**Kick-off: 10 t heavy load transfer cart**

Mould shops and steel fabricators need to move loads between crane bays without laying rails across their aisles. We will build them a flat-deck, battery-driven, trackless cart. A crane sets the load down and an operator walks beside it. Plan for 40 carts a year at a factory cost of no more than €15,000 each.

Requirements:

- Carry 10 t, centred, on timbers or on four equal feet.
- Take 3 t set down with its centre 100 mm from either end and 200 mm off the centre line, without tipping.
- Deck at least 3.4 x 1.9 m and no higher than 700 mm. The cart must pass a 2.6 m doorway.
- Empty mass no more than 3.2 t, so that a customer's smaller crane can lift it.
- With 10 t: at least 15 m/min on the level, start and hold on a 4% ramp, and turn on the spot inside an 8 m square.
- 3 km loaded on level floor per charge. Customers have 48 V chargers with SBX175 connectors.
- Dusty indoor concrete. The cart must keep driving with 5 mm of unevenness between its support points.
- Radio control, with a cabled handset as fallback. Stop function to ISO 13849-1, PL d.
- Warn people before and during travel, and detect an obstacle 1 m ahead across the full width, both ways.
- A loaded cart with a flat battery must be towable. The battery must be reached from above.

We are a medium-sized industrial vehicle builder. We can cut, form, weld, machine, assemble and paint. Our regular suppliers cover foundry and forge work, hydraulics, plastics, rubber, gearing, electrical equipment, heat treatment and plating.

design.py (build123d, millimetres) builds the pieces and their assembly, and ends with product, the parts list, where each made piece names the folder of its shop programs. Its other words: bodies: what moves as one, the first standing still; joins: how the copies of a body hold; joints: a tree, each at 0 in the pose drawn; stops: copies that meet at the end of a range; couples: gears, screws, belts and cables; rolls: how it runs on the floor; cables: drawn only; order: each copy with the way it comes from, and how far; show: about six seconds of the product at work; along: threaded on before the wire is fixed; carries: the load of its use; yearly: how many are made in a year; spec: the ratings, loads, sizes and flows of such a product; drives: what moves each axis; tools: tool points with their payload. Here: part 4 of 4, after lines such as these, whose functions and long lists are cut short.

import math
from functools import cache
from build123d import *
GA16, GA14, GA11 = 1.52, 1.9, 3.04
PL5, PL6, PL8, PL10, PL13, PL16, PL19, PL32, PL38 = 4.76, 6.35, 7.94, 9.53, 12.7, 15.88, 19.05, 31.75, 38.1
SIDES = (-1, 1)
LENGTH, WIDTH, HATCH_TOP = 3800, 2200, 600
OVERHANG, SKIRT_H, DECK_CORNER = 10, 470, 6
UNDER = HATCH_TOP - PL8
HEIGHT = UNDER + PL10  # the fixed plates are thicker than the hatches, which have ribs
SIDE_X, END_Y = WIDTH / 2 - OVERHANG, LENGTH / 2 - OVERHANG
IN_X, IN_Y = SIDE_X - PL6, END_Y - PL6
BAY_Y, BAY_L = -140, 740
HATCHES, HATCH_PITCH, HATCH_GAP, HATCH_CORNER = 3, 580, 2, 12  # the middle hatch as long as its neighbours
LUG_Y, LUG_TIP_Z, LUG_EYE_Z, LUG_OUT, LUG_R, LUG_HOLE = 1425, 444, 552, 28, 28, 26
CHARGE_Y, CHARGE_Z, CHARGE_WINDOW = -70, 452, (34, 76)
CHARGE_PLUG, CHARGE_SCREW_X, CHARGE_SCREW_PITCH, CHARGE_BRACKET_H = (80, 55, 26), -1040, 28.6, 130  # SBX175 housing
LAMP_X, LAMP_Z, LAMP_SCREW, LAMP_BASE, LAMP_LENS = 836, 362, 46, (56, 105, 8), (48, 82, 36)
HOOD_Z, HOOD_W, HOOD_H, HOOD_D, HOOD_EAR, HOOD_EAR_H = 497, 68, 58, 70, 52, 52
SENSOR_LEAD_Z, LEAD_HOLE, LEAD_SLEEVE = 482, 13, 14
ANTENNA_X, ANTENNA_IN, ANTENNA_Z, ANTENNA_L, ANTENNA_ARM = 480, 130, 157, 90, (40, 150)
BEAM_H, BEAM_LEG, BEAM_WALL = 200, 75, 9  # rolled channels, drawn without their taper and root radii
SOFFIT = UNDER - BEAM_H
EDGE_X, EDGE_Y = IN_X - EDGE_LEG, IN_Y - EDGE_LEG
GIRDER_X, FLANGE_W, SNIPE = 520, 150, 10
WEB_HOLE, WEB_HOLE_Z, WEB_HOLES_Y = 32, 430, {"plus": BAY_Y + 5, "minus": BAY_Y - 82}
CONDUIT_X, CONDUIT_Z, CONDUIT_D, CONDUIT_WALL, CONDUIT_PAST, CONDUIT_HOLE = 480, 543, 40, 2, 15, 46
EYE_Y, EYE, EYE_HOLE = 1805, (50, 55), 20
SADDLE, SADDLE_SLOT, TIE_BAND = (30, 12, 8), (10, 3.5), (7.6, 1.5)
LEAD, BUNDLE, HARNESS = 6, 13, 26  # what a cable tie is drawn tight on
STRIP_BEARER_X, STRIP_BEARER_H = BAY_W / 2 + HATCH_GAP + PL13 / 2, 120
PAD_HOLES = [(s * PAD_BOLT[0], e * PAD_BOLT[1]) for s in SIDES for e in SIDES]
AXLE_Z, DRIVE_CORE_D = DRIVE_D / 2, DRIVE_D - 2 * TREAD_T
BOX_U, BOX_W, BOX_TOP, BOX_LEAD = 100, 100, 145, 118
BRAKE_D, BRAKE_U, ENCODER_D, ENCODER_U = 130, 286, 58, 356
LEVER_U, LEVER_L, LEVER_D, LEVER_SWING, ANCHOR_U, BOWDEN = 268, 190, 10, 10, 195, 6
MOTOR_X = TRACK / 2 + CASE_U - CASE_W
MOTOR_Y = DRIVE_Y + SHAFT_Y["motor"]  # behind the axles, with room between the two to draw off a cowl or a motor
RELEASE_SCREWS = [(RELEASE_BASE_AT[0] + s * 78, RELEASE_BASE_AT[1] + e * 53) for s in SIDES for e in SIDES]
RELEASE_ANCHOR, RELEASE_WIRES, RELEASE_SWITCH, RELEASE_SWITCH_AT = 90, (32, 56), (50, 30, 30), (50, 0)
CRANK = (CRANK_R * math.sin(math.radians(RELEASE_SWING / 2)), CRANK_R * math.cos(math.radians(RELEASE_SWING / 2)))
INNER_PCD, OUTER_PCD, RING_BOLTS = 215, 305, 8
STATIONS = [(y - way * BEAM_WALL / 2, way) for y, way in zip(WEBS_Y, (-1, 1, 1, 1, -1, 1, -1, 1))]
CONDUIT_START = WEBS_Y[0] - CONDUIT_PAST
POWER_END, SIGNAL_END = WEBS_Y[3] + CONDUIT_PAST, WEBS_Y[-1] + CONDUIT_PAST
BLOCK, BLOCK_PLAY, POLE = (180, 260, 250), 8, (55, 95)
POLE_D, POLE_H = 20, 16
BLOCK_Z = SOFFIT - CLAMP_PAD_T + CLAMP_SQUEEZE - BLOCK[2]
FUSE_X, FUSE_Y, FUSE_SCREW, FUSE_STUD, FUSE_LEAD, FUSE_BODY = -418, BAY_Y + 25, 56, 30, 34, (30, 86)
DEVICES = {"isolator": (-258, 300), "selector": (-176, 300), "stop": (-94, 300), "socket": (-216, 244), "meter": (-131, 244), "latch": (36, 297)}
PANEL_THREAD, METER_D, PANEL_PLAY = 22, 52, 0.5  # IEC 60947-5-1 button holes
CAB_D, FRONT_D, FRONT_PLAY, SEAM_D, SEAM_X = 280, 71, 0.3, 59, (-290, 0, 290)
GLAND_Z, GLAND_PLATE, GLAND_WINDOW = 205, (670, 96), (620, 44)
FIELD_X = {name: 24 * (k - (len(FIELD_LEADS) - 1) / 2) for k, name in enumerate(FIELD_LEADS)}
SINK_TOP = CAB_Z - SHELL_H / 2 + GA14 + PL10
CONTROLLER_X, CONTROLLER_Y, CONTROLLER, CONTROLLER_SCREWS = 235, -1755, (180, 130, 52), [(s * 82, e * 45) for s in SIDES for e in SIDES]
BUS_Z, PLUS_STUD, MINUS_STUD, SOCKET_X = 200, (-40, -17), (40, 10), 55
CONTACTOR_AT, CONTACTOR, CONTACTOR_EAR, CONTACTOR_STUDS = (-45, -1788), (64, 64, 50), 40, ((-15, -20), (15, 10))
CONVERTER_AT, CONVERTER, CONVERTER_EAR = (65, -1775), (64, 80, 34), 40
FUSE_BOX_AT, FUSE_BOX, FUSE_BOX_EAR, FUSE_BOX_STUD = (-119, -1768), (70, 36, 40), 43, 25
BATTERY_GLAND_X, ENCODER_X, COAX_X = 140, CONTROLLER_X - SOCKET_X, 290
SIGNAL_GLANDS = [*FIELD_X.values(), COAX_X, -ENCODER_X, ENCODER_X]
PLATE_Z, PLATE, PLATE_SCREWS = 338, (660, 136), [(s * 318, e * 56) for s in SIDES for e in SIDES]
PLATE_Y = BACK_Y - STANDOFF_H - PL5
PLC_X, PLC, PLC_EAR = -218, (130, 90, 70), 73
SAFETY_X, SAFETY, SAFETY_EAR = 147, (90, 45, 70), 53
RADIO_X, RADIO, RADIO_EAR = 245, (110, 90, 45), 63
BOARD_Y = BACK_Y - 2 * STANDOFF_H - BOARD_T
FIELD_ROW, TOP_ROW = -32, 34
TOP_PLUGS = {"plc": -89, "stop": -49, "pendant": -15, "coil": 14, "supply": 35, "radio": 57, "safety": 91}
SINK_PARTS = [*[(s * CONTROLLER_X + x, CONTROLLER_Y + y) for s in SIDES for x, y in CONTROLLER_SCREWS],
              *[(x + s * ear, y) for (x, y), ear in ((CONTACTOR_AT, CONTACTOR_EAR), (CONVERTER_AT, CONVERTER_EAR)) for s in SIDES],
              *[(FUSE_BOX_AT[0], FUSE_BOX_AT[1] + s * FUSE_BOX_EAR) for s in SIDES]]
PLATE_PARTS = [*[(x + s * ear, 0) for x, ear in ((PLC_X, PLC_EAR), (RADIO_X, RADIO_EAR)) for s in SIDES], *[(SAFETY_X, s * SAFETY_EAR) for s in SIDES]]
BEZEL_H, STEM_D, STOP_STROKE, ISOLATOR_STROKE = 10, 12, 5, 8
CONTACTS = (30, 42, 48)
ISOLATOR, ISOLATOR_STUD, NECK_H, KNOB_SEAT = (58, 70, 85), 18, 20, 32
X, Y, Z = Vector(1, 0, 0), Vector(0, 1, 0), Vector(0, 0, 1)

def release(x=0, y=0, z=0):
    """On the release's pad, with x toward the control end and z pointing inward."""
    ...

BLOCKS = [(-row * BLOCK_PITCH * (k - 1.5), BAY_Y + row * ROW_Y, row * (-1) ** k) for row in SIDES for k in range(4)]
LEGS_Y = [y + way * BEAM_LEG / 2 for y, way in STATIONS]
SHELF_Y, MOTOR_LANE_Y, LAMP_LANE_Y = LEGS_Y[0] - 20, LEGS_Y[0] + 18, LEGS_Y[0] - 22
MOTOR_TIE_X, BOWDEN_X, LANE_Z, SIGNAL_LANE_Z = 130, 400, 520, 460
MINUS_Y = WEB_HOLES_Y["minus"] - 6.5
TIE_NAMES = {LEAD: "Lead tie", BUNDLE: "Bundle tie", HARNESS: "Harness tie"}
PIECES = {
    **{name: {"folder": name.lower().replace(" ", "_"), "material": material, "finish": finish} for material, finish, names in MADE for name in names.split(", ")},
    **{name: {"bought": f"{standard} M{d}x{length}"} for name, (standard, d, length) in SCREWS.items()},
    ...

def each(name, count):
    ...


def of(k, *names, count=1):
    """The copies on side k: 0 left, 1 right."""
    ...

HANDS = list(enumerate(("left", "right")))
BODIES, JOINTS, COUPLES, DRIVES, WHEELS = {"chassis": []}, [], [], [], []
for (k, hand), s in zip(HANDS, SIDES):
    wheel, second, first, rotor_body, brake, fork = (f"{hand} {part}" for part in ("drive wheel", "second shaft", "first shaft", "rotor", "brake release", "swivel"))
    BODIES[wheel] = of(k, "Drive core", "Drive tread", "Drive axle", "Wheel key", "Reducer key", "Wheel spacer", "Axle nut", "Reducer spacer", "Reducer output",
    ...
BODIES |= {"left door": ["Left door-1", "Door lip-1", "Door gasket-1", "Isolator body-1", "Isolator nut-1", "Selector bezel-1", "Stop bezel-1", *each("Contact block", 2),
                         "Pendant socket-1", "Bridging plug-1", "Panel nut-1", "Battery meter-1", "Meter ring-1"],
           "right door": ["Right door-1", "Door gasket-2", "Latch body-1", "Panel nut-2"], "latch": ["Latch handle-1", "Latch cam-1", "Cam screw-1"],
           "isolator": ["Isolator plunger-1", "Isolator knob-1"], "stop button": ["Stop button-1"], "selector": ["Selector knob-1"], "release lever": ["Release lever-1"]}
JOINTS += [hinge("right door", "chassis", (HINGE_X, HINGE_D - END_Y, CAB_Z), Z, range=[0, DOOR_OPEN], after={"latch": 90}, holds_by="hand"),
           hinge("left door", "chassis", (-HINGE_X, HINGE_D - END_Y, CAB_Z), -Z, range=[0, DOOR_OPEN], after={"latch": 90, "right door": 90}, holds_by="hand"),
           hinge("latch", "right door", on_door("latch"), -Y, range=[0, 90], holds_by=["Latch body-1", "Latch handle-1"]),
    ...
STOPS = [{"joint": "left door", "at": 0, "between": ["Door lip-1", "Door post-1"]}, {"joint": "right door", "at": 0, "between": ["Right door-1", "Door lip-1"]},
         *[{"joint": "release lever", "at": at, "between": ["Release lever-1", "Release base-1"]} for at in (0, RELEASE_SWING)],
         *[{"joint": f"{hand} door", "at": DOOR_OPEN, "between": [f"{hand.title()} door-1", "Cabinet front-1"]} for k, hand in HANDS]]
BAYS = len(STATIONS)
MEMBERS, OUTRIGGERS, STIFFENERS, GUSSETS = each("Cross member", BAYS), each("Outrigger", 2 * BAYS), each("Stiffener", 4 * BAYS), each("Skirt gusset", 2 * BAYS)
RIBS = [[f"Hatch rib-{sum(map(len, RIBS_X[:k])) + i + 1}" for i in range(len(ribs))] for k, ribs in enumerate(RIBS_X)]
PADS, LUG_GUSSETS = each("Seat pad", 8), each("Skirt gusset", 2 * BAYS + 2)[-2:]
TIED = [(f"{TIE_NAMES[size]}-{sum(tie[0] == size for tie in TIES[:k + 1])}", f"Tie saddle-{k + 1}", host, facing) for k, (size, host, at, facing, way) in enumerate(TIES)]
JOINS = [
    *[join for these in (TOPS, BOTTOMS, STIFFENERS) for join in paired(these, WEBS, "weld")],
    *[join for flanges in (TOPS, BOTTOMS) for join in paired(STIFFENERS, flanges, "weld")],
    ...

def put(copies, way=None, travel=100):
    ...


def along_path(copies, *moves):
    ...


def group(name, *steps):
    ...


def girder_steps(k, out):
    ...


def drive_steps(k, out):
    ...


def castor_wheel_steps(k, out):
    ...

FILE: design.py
def castor_steps(k, out):
    """A castor comes off the cart by the eight bolts of its seat, from below."""
    shims, ahead = of(k, "Seat shim", count=4), out.cross(Z)
    return [group(f"castor {k + 1}", put(of(k, "Fork leg")), put(of(k, "Fork boss"), X), put(of(k, "Fork crown"), Z), put(of(k, "Castor axle"), X, 250),
                  put(of(k, "Slewing ring outer", "Slewing ring inner"), Z, 40), put(of(k, "Swivel nipple"), out, 30),
                  put(of(k, "Crown washer", count=RING_BOLTS), Z, 30), put(of(k, "Crown bolt", count=RING_BOLTS), Z, 80),
                  put(of(k, "Castor seat"), Z, 50), put(of(k, "Swivel washer", count=RING_BOLTS), Z, 30), put(of(k, "Swivel bolt", count=RING_BOLTS), Z, 80)),
            put(f"@castor {k + 1}", -Z, 320), along_path(shims[:2], -100 * X, -400 * Z), along_path(shims[2:], 100 * X, -400 * Z),
            *[along_path(of(2 * k + i, name, count=len(PAD_HOLES)), -80 * Z, 120 * way, -300 * Z) for name in ("Seat washer", "Seat bolt") for i, way in enumerate((ahead, -ahead))],
            put(of(k, "Seal spacer"), -X, 130), *castor_wheel_steps(2 * k, -X), *castor_wheel_steps(2 * k + 1, X)]


UPRIGHT = (-Z, Z)
CABINET_STEPS = [
    group("power plate", put("Heat sink plate-1"), put([*each("Motor controller", 2), "Main contactor-1", "Converter-1", "Control fuses-1"], Z),
          put(each("Unit screw", len(SINK_PARTS)), Z, 40), put("Precharge resistor-1", Z, 30), put(each("Stud nut", 2), Z, 30)),
    group("control plate", put("Control plate-1"), put(each("Board standoff", 6), Y, 30), put(["PLC-1", "Safety relay-1", "Radio receiver-1", "Relay board-1"], -Y),
          put(each("Case screw", len(PLATE_PARTS)), -Y, 30), put(each("Board screw", 6), -Y, 30)),
    group("right door", put("Right door-1"), put("Door gasket-2", Y, 40), put(["Latch body-1", "Latch handle-1"], -Y, 80), put("Panel nut-2", Y, 60)),
    group("left door", put("Left door-1"), put("Door lip-1", Y, 20), along_path("Door gasket-1", 12 * Y, -5 * X, 30 * Y),
          put(["Isolator body-1", "Isolator plunger-1"], Y), put("Isolator nut-1", -Y, 70), put("Isolator knob-1", -Y, 30),
          put(["Selector bezel-1", "Selector knob-1"], -Y, 40), put(["Stop bezel-1", "Stop button-1"], -Y, 40), put(["Pendant socket-1", "Battery meter-1"], -Y, 60),
          put(["Panel nut-1", "Meter ring-1"], Y, 110), put(each("Contact block", 2), Y, 110), put("Bridging plug-1", -Y, 30)),
    group("seal frame", put("Seal frame-1"), put([*each("Door collar", 2), "Door post-1"], -Y, 40)),
    group("cabinet front", put("Cabinet front-1"), put("@seal frame", Y), put("Frame gasket-1", Y, 50), put("@left door", -Y, 140), put("@right door", -Y, 80),
          put(of(0, "Hinge spacer", count=2), -X, 60), put(of(1, "Hinge spacer", count=2), X, 60), put(each("Hinge rod", 2), Z, 310), put(each("Post screw", 2), -Z, 30),
          put("Latch cam-1", Y, 20), put("Cam screw-1", Y, 20)),
    group("cabinet", put("Cabinet shell-1"), put("Cabinet side-1", -X), put("Cabinet side-2", X), put("Gland plate-1", Y),
          put(of(0, "Side nut", count=4), X, 20), put(of(1, "Side nut", count=4), -X, 20), put(of(0, "Seam nut", count=3), Z, 20), put(of(1, "Seam nut", count=3), -Z, 20),
          put(each("Plate standoff", 4), Y, 30), put(each("Battery gland", 2), Y, 30), put(each("Motor gland", 2), Y, 30), put(each("Signal gland", len(SIGNAL_GLANDS)), Y, 30),
          along_path("@power plate", 6 * Z, -320 * Y), put(each("Sink screw", 4), -Z, 30), put("@control plate", -Y, 320), put(each("Plate screw", 4), -Y, 30),
          put("@cabinet front", -Y, 200), *[put(of(k, "Seam screw", count=len(SEAM_X)), way, 30) for k, way in enumerate(UPRIGHT)]),
    put("@cabinet", -Z, 400), put(each("Cheek shim", 2), -Z, 260), put(of(0, "Cheek bolt", count=4), -X, 30), put(of(1, "Cheek bolt", count=4), X, 30), put("Antenna-1", -Z, 30)]

ORDER = [
    girder_steps(0, -X), girder_steps(1, X), put("@girder 1"), put(MEMBERS, X), put("@girder 2", X, 200),
    put("Power conduit-1", -Y, 1300), put("Signal conduit-1", -Y, 3400), put(OUTRIGGERS[:BAYS], -X, 550), put(OUTRIGGERS[BAYS:], X, 550),
    put(each("Seat rib", 2), -Z, 220), put("Strip bearer-1", -X, 200), put("Strip bearer-2", X, 200), put(PADS, -Z), put(each("Cable eye", 4), -Z), put("Towing eye-1", -Z),
    put("End beam-1", -Y), put("End beam-2", Y), put("Edge beam-1", -X), put("Edge beam-2", X), put([*GUSSETS[:BAYS], LUG_GUSSETS[0]], -X), put([*GUSSETS[BAYS:], LUG_GUSSETS[1]], X),
    put("Left skirt-1", -X), put("Right skirt-1", X), put("Front skirt-1", -Y), put("Rear skirt-1", Y),
    put([*each("Cabinet cheek", 2), "Antenna arm-1", "Socket bracket-1", "Release pad-1"], -Z, 400), put(of(0, "Lifting lug", count=2), -X), put(of(1, "Lifting lug", count=2), X),
    put(["Front deck-1", "Rear deck-1"], Z), put(each("Deck strip", 2), Z),
    *[along_path([saddle for tie, saddle, host, facing in TIED[:-1] if facing == way], *moves, -400 * Z)
      for way, moves in ((-Z, []), (Z, [20 * Z, -60 * Y]), (-Y, [-100 * Y]), (X, [120 * X]))],
    put(of(0, "Eye bushing", count=2), -X, 30), put(of(1, "Eye bushing", count=2), X, 30), put(each("Web bushing", 2), -X, 30),
    put(of(0, "Conduit bushing", count=2), -Y, 20), put(of(1, "Conduit bushing", count=2), Y, 20),
    *drive_steps(0, -X), *drive_steps(1, X), *castor_steps(0, -X), *castor_steps(1, X), *CABINET_STEPS,
    put(["Release base-1", "Release lever-1"], -Z, 320), put(each("Release screw", len(RELEASE_SCREWS)), -X, 80),
    *[step for k, way in enumerate((-Y, Y)) for step in (
        put(of(k, "Lamp base", "Lamp lens", count=2), way, 40), put(of(k, "Lamp screw", count=4), way, 60), put(of(k, "Obstacle sensor"), way, 40),
        put(of(k, "Sensor screw", count=2), way, 80), put(of(k, "Sensor hood"), way), put(of(k, "Hood screw", count=4), way, 90))],
    put("Towing sign-1", Y, 40), along_path("Charging socket-1", 100 * X, -450 * Z), put(each("Socket screw", 2), -Y, 60), put("Socket cap-1", -X, 30),
    group("tray", put("Tray hanger-1"), put([*each("Tray rail", 2), "Tray bearer-1"], X), put("Tray hanger-2", X), put("Tray floor-1", Z, 300),
          put(TIED[-1][1], Z, 20), put("Battery nest-1", Z, 300), put("Main fuse-1", Z), put(each("Fuse screw", 2), Z, 60)),
    put("@tray", -Z, 400), put(each("Tray bolt", 6), -Z, 50), put(each("Battery block", len(BLOCKS)), Z, 500),
    *[step for k in range(2) for step in (group(f"clamp {k + 1}", put(of(k, "Clamp bar")), put(of(k, "Clamp pad"), -Z, 20)), put(f"@clamp {k + 1}", Z, 250))],
    put(each("Clamp post", 4), Z, 70), {**put([tie for tie, *rest in TIED]), "in_place": "tied"}, put("Fuse cover-1", Z, 50), put("Battery cover-1", Z, 200), put(each("Cover screw", 4), Z, 50),
    *[step for k, ribs in enumerate(RIBS) for step in (group(f"hatch {k + 1}", put(of(k, "Hatch")), put(ribs, -Z)), put(f"@hatch {k + 1}", Z, 150))],
]


# ---------------------------------------------------------------- cables

def run(d, *corners, on="chassis", bend=4):
    """Straight runs from corner to corner, joined by bends of so many diameters' radius."""
    points = [Vector(c) for c in corners]
    ways = [(b - a).normalized() for a, b in zip(points, points[1:])]
    through = [(points[0], ways[0])]
    for corner, into, out in zip(points[1:], ways, ways[1:]):
        back = bend * d * math.tan(math.radians(into.get_angle(out)) / 2)
        through += [(corner - into * back, into), (corner + out * back, out)]
    return [[on, list(point), list(way)] for point, way in (*through, (points[-1], ways[-1]))]


def cable(d, *corners, colour="black", door=()):
    return {"d": d, "finish": f"{colour} rubber", "through": [*(run(d, *door, on="left door") if door else ()), *(run(d, *corners) if corners else ())]}


def link(d, a, b, colour="black"):
    """Straight from the side of one stud to the side of the next."""
    way = (Vector(b) - Vector(a)).normalized() * (POLE_D / 2)
    return cable(d, Vector(a) + way, Vector(b) - way, colour=colour)


def pole(k, sign):
    x, y, plus = BLOCKS[k]
    return Vector(x + sign * plus * POLE[0], y + sign * plus * POLE[1], BLOCK_Z + BLOCK[2] + POLE_H / 2)


def stud(at, offset):
    return Vector(at[0] + offset[0], at[1] + offset[1], BUS_Z)


def to_board(name, y=-1520):
    """Down behind the cabinet at y, through its gland, and up to its plug on the relay board."""
    x, z = FIELD_X[name], PLATE_Z + FIELD_ROW
    return (x, y, GLAND_Z), (x, BOARD_Y - 55, GLAND_Z), (x, BOARD_Y - 55, z), (x, HEADER_Y, z)


def to_plug(name, out):
    return (TOP_PLUGS[name], BOARD_Y - out, PLUG_Z), (TOP_PLUGS[name], HEADER_Y, PLUG_Z)


POWER, PHASES, FIELD, PANEL = 12, 20, 6, 4
HEADER_Y, PLUG_Z, TERMINAL_Y, TERMINAL_Z = BOARD_Y - 9, PLATE_Z + TOP_ROW, PLATE_Y - PLC[2] + 12, PLC[1] / 2 - 7
LEAD_Y, CONTROLLER_BACK, RADIO_Y, SAFETY_Y = END_Y - LEAD_SLEEVE, CONTROLLER_Y + CONTROLLER[1] / 2, PLATE_Y - RADIO[2], PLATE_Y - SAFETY[2]
FUSE_IN, FUSE_OUT = (Vector(FUSE_X, FUSE_Y + e * FUSE_STUD, SOFFIT + FUSE_LEAD) for e in (1, -1))
FEED, SWITCHED = (stud(CONTACTOR_AT, offset) for offset in CONTACTOR_STUDS)
TAP = stud(FUSE_BOX_AT, (0, -FUSE_BOX_STUD))
PLUS, MINUS = ([stud((s * CONTROLLER_X, CONTROLLER_Y), offset) for s in SIDES] for offset in (PLUS_STUD, MINUS_STUD))
SWITCH_IN, SWITCH_OUT = (Vector(DEVICES["isolator"][0] - POLE_D / 2, GA14 + ISOLATOR[2] + 10 - END_Y, DEVICES["isolator"][1] + e * ISOLATOR_STUD) for e in (1, -1))
CONVERTER_TOP, CONTACTOR_TOP, FUSE_BOX_TOP, SOCKET_TOP = SINK_TOP + CONVERTER[2], SINK_TOP + CONTACTOR[2], SINK_TOP + FUSE_BOX[2], GLAND_Z + 8
DOOR_LEAD_Y = [depth - END_Y for depth in (12, 19, 26, 37, 44)]
(SELECTOR_X, UPPER_ROW), STOP_X, (PENDANT_X, LOWER_ROW), METER_X = DEVICES["selector"], DEVICES["stop"][0], DEVICES["socket"], DEVICES["meter"][0]
CHARGE_LEAD = Vector(4 - SIDE_X + CHARGE_PLUG[0], CHARGE_Y, CHARGE_Z)
PLUS_X, MINUS_X, PAIR_Z, PILOT_Z = -CONDUIT_X - 7, -CONDUIT_X + 7, CONDUIT_Z - 3, CONDUIT_Z + 9
# How far the middle of each tie lies from the steel, and how far three thin leads or two battery cables lie from that middle
OFF = {size: SADDLE[2] + size / 2 for size in TIE_NAMES}
ABREAST, ABOVE, BELOW, PAIR, THIRD = 3.05, 1.7, 3.5, 6.1, 8.5
LEAD_Z, BUNDLE_Z, SHELF_Z, MINUS_Z = SOFFIT - OFF[LEAD], SOFFIT - OFF[BUNDLE], SOFFIT + BEAM_WALL + OFF[HARNESS], SOFFIT + OFF[HARNESS]
WEB_LANE_X, WEB_LANE_Y, END_LANE_Y = PL8 / 2 - GIRDER_X + OFF[HARNESS], STATIONS[0][0] - BEAM_WALL - OFF[BUNDLE], EDGE_Y - OFF[BUNDLE]


def door_lead(k, start, *end):
    """Down the left door and along its foot, through the collar, in a free loop beside the hinge, and back under the roof."""
    y, low, x, high, turn = DOOR_LEAD_Y[k], 176 + 7 * k, -362 + 6 * k, 410 - 7 * k, -1772 + 8 * k
    return cable(PANEL, (x, -1838, 330), (x, -1838, high), (x, turn, high), (end[0][0], turn, high), *end, colour="grey",
                 door=(*start, (start[-1][0], y, low), (-245, y, low), (-280, -1843, low), (-300, -1843, low)))


def rear_lead(name, dx, dz, in_ties, *start):
    """From the far end through the signal conduit, and along the web of the first cross member."""
    x, z, (tie_y, tie_z) = CONDUIT_X + dx, CONDUIT_Z + dz, (WEB_LANE_Y + in_ties[0], SIGNAL_LANE_Z + in_ties[1])
    return cable(FIELD, *start, (x, SIGNAL_END + 45, z), (x, CONDUIT_START - 35 - dx, z), (395 + dx - 3 * dz, tie_y, tie_z), (FIELD_X[name] / 2 + 50, tie_y, tie_z),
                 (FIELD_X[name], -1512, 425), *to_board(name, -1540), colour="grey")


def from_lamp(s, e, x, z):
    """Through its eye, and on to x."""
    return (s * LAMP_X, e * LEAD_Y, LAMP_Z), (s * LAMP_X, e * EYE_Y, LAMP_Z), (s * (GIRDER_X + 8), e * EYE_Y, LAMP_Z), (s * (CONDUIT_X + 18), e * EYE_Y, z), (s * x, e * EYE_Y, z)


def front_lamp_lead(s, name):
    side, z = (0, LEAD_Z) if s < 0 else (ABREAST, BUNDLE_Z)
    return cable(FIELD, *from_lamp(s, -1, CONDUIT_X, LAMP_Z)[:2], (s * (CONDUIT_X - side), -EYE_Y, LAMP_Z), (s * (CONDUIT_X - side), -1715, z), (s * (CONDUIT_X - side), LAMP_LANE_Y - side, z),
                 (s * 360, LAMP_LANE_Y - side, z), (s * 260, LAMP_LANE_Y, LEAD_Z), (s * 180, LAMP_LANE_Y, LEAD_Z), *to_board(name, -1490), colour="grey")


def motor_lane(s, dx, dz):
    """Through the ties under the second cross member and the first."""
    near, far, z = s * (MOTOR_TIE_X + dx), s * (FIELD_X["right brake"] + dx), BUNDLE_Z + dz
    return (near, LEGS_Y[1] - 45, z), (far, MOTOR_LANE_Y + 30, z), (far, MOTOR_LANE_Y - 35, z)


def charge_lead(d, at_socket, in_tie, hole, at_web, *end, colour="black"):
    """From the back of the socket, through the tie under the strip's bearer and through the girder's web."""
    start, web = CHARGE_LEAD + Vector(0, *at_socket), Vector(-GIRDER_X, WEB_HOLES_Y[hole] + at_web[0], WEB_HOLE_Z + at_web[1])
    tie = Vector(-STRIP_BEARER_X, CHARGE_Y + in_tie[0], UNDER - STRIP_BEARER_H - OFF[HARNESS] + in_tie[1])
    return cable(d, start, start + 30 * X, tie - 35 * X, tie + 40 * X, web - 50 * X, web + 18 * X, *end, colour=colour)


def bowden(s, hand, wire, *way):
    """From the brake's lever through the abutment on its motor, along the fourth cross member and its outrigger, and to the hand lever's pin."""
    tip, pin = Vector(s * (MOTOR_X - LEVER_U + LEVER_D / 2), MOTOR_Y, AXLE_Z + LEVER_L), release(CRANK[0] + 5, CRANK[1], wire).position
    y, z = LEGS_Y[3] - s * ABREAST, BUNDLE_Z + ABOVE
    sheath = run(BOWDEN, tip + s * X * (LEVER_U - ANCHOR_U - LEVER_D), (s * BOWDEN_X, MOTOR_Y, tip.Z), (s * BOWDEN_X, -840, LEAD_Z), *way, (pin.X, y, z),
                 release(RELEASE_ANCHOR + 40, CRANK[1], wire).position, release(RELEASE_ANCHOR - 5, CRANK[1], wire).position, bend=16)
    return {"d": BOWDEN, "finish": "black rubber", "through": [[f"{hand} brake release", list(tip), list(s * X)], *sheath, ["release lever", list(pin), list(Y)]]}


CABLES = [
    *[link(POWER, pole(k, 1), pole(k + 1, -1)) for k in range(len(BLOCKS) - 1)],
    cable(POWER, pole(-1, 1) + Vector(-9, 4, 2), FUSE_IN + 35 * X, FUSE_IN + X * (POLE_D / 2), colour="red"),
    cable(POWER, (-275, -1830, 232), (-BATTERY_GLAND_X, -1830, 232), (-BATTERY_GLAND_X, -1710, 232), (-BATTERY_GLAND_X, -1650, GLAND_Z), (-BATTERY_GLAND_X, -1528, GLAND_Z),
          (-BATTERY_GLAND_X, -1528, SHELF_Z), (-195, SHELF_Y - PAIR, SHELF_Z), (-440, SHELF_Y - PAIR, SHELF_Z), (PLUS_X, -1515, PAIR_Z), (PLUS_X, -470, PAIR_Z),
          (WEB_LANE_X - PAIR, -420, LANE_Z), (WEB_LANE_X - PAIR, -300, LANE_Z), (-492, FUSE_OUT.Y - PAIR, FUSE_OUT.Z), FUSE_OUT - Vector(8, PAIR),
          colour="red", door=(SWITCH_IN, SWITCH_IN - 10 * X)),
    cable(POWER, (-275, -1800, BUS_Z), TAP - X * (POLE_D / 2), colour="red", door=(SWITCH_OUT, SWITCH_OUT - 10 * X)),
    link(POWER, TAP, FEED, "red"), *[link(POWER, SWITCHED, plus, "red") for plus in PLUS], link(POWER, *MINUS),
    # Both minus cables leave their pole side by side and are tied down ahead of the fuse, 35 clear of its holder.
    cable(POWER, pole(0, -1) + Vector(0, -POLE_D / 2), (-245, MINUS_Y - PAIR, MINUS_Z), (-485, MINUS_Y - PAIR, MINUS_Z),
          (WEB_LANE_X + PAIR, -335, LANE_Z), (WEB_LANE_X + PAIR, -420, LANE_Z), (MINUS_X, -470, PAIR_Z), (MINUS_X, -1500, PAIR_Z),
          (-425, SHELF_Y + PAIR, SHELF_Z), (-100, SHELF_Y + PAIR, SHELF_Z), (0, SHELF_Y, SHELF_Z - 6.5), (80, SHELF_Y, SHELF_Z - 6.5),
          (BATTERY_GLAND_X, -1528, SHELF_Z), (BATTERY_GLAND_X, -1528, GLAND_Z), (BATTERY_GLAND_X, -1650, GLAND_Z), (BATTERY_GLAND_X, MINUS[1].Y, 262), MINUS[1] + 62 * Z, MINUS[1] + 8 * Z),
    charge_lead(POWER, (0, -14), (-PAIR, -2), "minus", (0, -4), (-455, MINUS_Y + PAIR, MINUS_Z), (-285, MINUS_Y + PAIR, MINUS_Z), pole(0, -1) + Vector(-9, -4, 2)),
    charge_lead(POWER, (3, 14), (PAIR, -2), "plus", (-3, -4), FUSE_OUT + Vector(-8, PAIR), colour="red"),
    charge_lead(FIELD, (-8, 4), (0, THIRD), "plus", (1, 6), (-480, -135, 470), (WEB_LANE_X, -250, LANE_Z + THIRD), (WEB_LANE_X, -420, LANE_Z + THIRD), (-CONDUIT_X, -470, PILOT_Z),
                (-CONDUIT_X, -1530, PILOT_Z), (-415, SHELF_Y, SHELF_Z + THIRD + 25), (-390, SHELF_Y, SHELF_Z + THIRD), (-110, SHELF_Y, SHELF_Z + THIRD),
                (FIELD_X["charger pilot"], -1512, SHELF_Z), *to_board("charger pilot", -1540), colour="grey"),
    *[cable(PHASES, (s * (MOTOR_X - BOX_U), MOTOR_Y - BOX_W / 2 - 20, AXLE_Z + BOX_LEAD), (s * (MOTOR_X - BOX_U), -1130, AXLE_Z + BOX_LEAD), (s * CONTROLLER_X, -1510, GLAND_Z),
            (s * CONTROLLER_X, CONTROLLER_BACK, GLAND_Z), colour="orange") for s in SIDES],
    *[cable(FIELD, (s * (MOTOR_X - BRAKE_U), MOTOR_Y, AXLE_Z + BRAKE_D / 2), (s * (MOTOR_X - BRAKE_U), MOTOR_Y, 290), (s * MOTOR_TIE_X, MOTOR_Y - 22, BUNDLE_Z - BELOW),
            *motor_lane(s, 0, -BELOW), *to_board(f"{hand} brake", MOTOR_LANE_Y - 35)) for (k, hand), s in zip(HANDS, SIDES)],
    *[cable(FIELD, (s * (MOTOR_X - ENCODER_U), MOTOR_Y, AXLE_Z + ENCODER_D / 2), (s * (MOTOR_X - ENCODER_U), MOTOR_Y, 290), (s * (MOTOR_TIE_X + ABREAST), MOTOR_Y, BUNDLE_Z + ABOVE),
            *motor_lane(s, ABREAST, ABOVE), (s * ENCODER_X, MOTOR_LANE_Y - 25, GLAND_Z), (s * ENCODER_X, CONTROLLER_BACK, GLAND_Z), colour="green") for s in SIDES],
    bowden(-1, "left", RELEASE_WIRES[1], (-BOWDEN_X, LEGS_Y[3], LEAD_Z), (60, LEGS_Y[3], LEAD_Z), (250, LEGS_Y[3] + ABREAST, BUNDLE_Z + ABOVE)),
    bowden(1, "right", RELEASE_WIRES[0], (BOWDEN_X, -720, LEAD_Z), (BOWDEN_X, LEGS_Y[3] - ABREAST, BUNDLE_Z + ABOVE)),
    cable(FIELD, release(RELEASE_SWITCH_AT[0] + RELEASE_SWITCH[0] / 2, 0, 20).position, release(160, 0, 20).position,
          (960, LEGS_Y[3], BUNDLE_Z - BELOW), (MOTOR_TIE_X, LEGS_Y[3], BUNDLE_Z - BELOW), (MOTOR_TIE_X, -720, LEAD_Z), (MOTOR_TIE_X, -830, LEAD_Z),
          (MOTOR_TIE_X - ABREAST, -950, BUNDLE_Z + ABOVE), *motor_lane(1, -ABREAST, ABOVE)[:2],
          (FIELD_X["right brake"] - ABREAST, -1510, BUNDLE_Z + ABOVE), *to_board("brake release"), colour="yellow"),
    front_lamp_lead(-1, "front left lamp"), front_lamp_lead(1, "front right lamp"),
    cable(FIELD, (0, -LEAD_Y, SENSOR_LEAD_Z), (0, -1805, SENSOR_LEAD_Z), *[(FIELD_X["front sensor"], STATIONS[0][0] - BEAM_WALL - OFF[LEAD], LANE_Z + e * 45) for e in (1, -1)],
          (FIELD_X["front sensor"], -1540, 455), *to_board("front sensor", -1540), colour="grey"),
    rear_lead("rear left lamp", 0, 8, (0, BELOW), *from_lamp(-1, 1, 410, LEAD_Z), (-410, EDGE_Y - OFF[LEAD], CONDUIT_Z), (-60, EDGE_Y - OFF[LEAD], CONDUIT_Z),
              (80, END_LANE_Y, CONDUIT_Z + ABREAST), (400, END_LANE_Y, CONDUIT_Z + ABREAST)),
    rear_lead("rear sensor", -7, -5, (ABREAST, -ABOVE), (0, LEAD_Y, SENSOR_LEAD_Z), (0, 1795, SENSOR_LEAD_Z), (60, END_LANE_Y, CONDUIT_Z - ABREAST), (385, END_LANE_Y, CONDUIT_Z - ABREAST)),
    rear_lead("rear right lamp", 7, -5, (-ABREAST, -ABOVE), *from_lamp(1, 1, 410, LEAD_Z), (410, 1790, 470)),
    cable(FIELD, (FUSE_BOX_AT[0] + FUSE_BOX[1] / 2, -1742, 160), (CONVERTER_AT[0] - CONVERTER[0] / 2, -1742, 160), colour="red"),
    cable(PANEL, (-130, -1736, FUSE_BOX_TOP), (-130, -1736, 193), MINUS[0] + Vector(4, 9, -7)),
    cable(FIELD, (50, -1795, CONVERTER_TOP), (50, -1795, 330), *to_plug("supply", 85)),
    cable(PANEL, (-60, -1762, CONTACTOR_TOP), (-60, -1762, 340), *to_plug("coil", 85)),
    cable(FIELD, (PLC_X + 50, TERMINAL_Y, PLATE_Z + TERMINAL_Z), (PLC_X + 50, BOARD_Y - 80, PLATE_Z + TERMINAL_Z), *to_plug("plc", 80), colour="grey"),
    cable(FIELD, (SAFETY_X, SAFETY_Y, PLUG_Z), (SAFETY_X, BOARD_Y - 90, PLUG_Z), *to_plug("safety", 90), colour="yellow"),
    cable(PANEL, (RADIO_X - 35, RADIO_Y, PLUG_Z), (RADIO_X - 35, BOARD_Y - 105, PLUG_Z), *to_plug("radio", 105), colour="grey"),
    cable(FIELD, (RADIO_X, RADIO_Y, 320), (RADIO_X, -1728, 320), (PLC_X + 20, -1728, PLATE_Z - TERMINAL_Z), (PLC_X + 20, TERMINAL_Y, PLATE_Z - TERMINAL_Z), colour="grey"),
    cable(3, (ANTENNA_X, ANTENNA_IN - IN_Y, ANTENNA_Z + 8), (ANTENNA_X, ANTENNA_IN - IN_Y, 200), (CONDUIT_X + ABREAST, -1690, BUNDLE_Z), (CONDUIT_X + ABREAST, LAMP_LANE_Y + ABREAST, BUNDLE_Z),
          (370, LAMP_LANE_Y + ABREAST, BUNDLE_Z), (COAX_X, -1555, GLAND_Z), (COAX_X, -1650, GLAND_Z), (COAX_X, -1650, PLATE_Z - RADIO[1] / 2)),
    cable(PANEL, (PLC_X - 55, TERMINAL_Y, PLATE_Z - TERMINAL_Z), (PLC_X - 55, -1712, PLATE_Z - TERMINAL_Z), (-CONTROLLER_X - SOCKET_X, CONTROLLER_BACK - 12, SOCKET_TOP), colour="green"),
    cable(PANEL, (PLC_X + 50, TERMINAL_Y, PLATE_Z - TERMINAL_Z), (PLC_X + 50, -1715, PLATE_Z - TERMINAL_Z), (-120, -1715, 280), (CONTROLLER_X + SOCKET_X, -1715, 280),
          (CONTROLLER_X + SOCKET_X, CONTROLLER_BACK - 12, SOCKET_TOP), colour="green"),
    # The stop chain on the door: one lead for the stop button and the selector, and one for the pendant's socket
    door_lead(0, [(STOP_X + 4, DOOR_LEAD_Y[0], UPPER_ROW - CONTACTS[1] / 2)], *to_plug("stop", 70)),
    cable(PANEL, colour="yellow", door=[(x + s * CONTACTS[0] / 2, 30 - END_Y, UPPER_ROW) for x, s in ((STOP_X, -1), (SELECTOR_X, 1))]),
    door_lead(4, [(PENDANT_X + 4, 20 - END_Y, LOWER_ROW - 4), (PENDANT_X + 4, DOOR_LEAD_Y[4], LOWER_ROW - 4)], *to_plug("pendant", 60)),
    door_lead(1, [(METER_X, DOOR_LEAD_Y[1], LOWER_ROW - METER_D / 2)], (-108, -1736, 300), (-108, -1736, FUSE_BOX_TOP)),
    door_lead(2, [(SELECTOR_X, DOOR_LEAD_Y[2], UPPER_ROW - CONTACTS[1] / 2)], (PLC_X, -1712, PLATE_Z + TERMINAL_Z), (PLC_X, TERMINAL_Y, PLATE_Z + TERMINAL_Z)),
    door_lead(3, [(PENDANT_X - 4, 20 - END_Y, LOWER_ROW - 4), (PENDANT_X - 4, DOOR_LEAD_Y[3], LOWER_ROW - 4)],
              (PLC_X - 40, -1708, PLATE_Z + TERMINAL_Z), (PLC_X - 40, TERMINAL_Y, PLATE_Z + TERMINAL_Z)),
]

PAYLOAD_KG, WHEEL_LOAD = 10000, 42600
product = {
    "name": "Battery trackless transfer cart, 10 t",
    "yearly": 40,
    "pieces": PIECES,
    "bodies": BODIES,
    "joins": JOINS,
    "joints": JOINTS,

    "stops": STOPS,
    "couples": COUPLES,
    "drives": DRIVES,
    "tools": [{"on": "Rear deck-1", "at": [0, BAY_Y + BAY_L / 2, HEIGHT], "payload_kg": PAYLOAD_KG}],
    "rolls": {"along": [0, 1, 0], "wheels": WHEELS},
    "carries": [{"on": ["Front deck-1", *each("Hatch", HATCHES), "Rear deck-1"], "newtons": 9.81 * PAYLOAD_KG}],
    # 48 V, 210 Ah from eight blocks, 110 A at full power, in 35 mm2: plus runs through the 175 A fuse, the isolator, the stud of the control fuses
    #   and the main contactor to both motor controllers, minus straight to them. The charging socket lies behind the main fuse.
    # Each motor takes 55 A rated, and 145 A for seconds at low speed, from its controller by a 3 x 16 mm2 cable; each controller is set to draw
    #   80 A at most from the battery. A motor's encoder and Hall sensors report to its controller. The motors' fans are on their shafts.
    # The control fuses guard the leads to the converter (10 A) and the meter (2 A). 24 V, 10 A from the converter feeds the relay board (7.5 A fuse),
    #   and from it the safety relay, the PLC (0.25 A), the receiver and both obstacle sensors.
    # Each of the safety relay's two channels runs, in series and in every mode, through K4, which the charger's pilot opens, the brake release's switch,
    #   the stop button, and the pendant's stop button or its bridging plug. Last comes the receiver's stop contact, which the selector bridges only
    #   for the pendant; the PLC then still stops for a handset's stop. The relay closes again only on a start command, and only while the
    #   contactor's mirror contact shows it open.
    # Its output RUN feeds K1 for the contactor's coil (0.5 A), a PLC input, and the controllers' logic by their CAN leads; its output HOLD feeds
    #   K2 for both brakes (1 A each). So a stop cuts the drives in two ways and sets the brakes, whatever the PLC, K1 or K2 do.
    # The resistor across the contactor charges the controllers in 3 s; the PLC pulls K1 in once they report 90% of the battery's volts.
    # The PLC reads the selector, the pendant, the receiver and the sensors, commands both controllers by CAN, and by K3 runs the four lamps and their
    #   sounders (0.7 A) from 2 s before the cart moves off until it stands.
    "cables": CABLES,
    "order": ORDER,
    "show": [{"move": {"selector": 45}, "seconds": 0.4}, {"move": {"roll": 1100}, "seconds": 2.2},
             {"move": {"roll": 900, "left swivel": 180, "right swivel": -180}, "seconds": 1}, {"move": {"roll": 0}, "seconds": 1.8},
             {"move": {"stop button": STOP_STROKE, "latch": 90}, "seconds": 0.4}, {"move": {"right door": 90}, "seconds": 0.6}],
    "spec": {"size": [LENGTH + 2 * (HOOD_D - OVERHANG), WIDTH + 2 * (LUG_OUT + LUG_R - OVERHANG), HEIGHT], "grams": 2900000, "volts": 48, "watts": 4400,
             "loads": [{"on": copy, "newtons": WHEEL_LOAD, "way": [0, 0, 1]} for copy in ("Drive core-1", "Castor core-1")]},
}
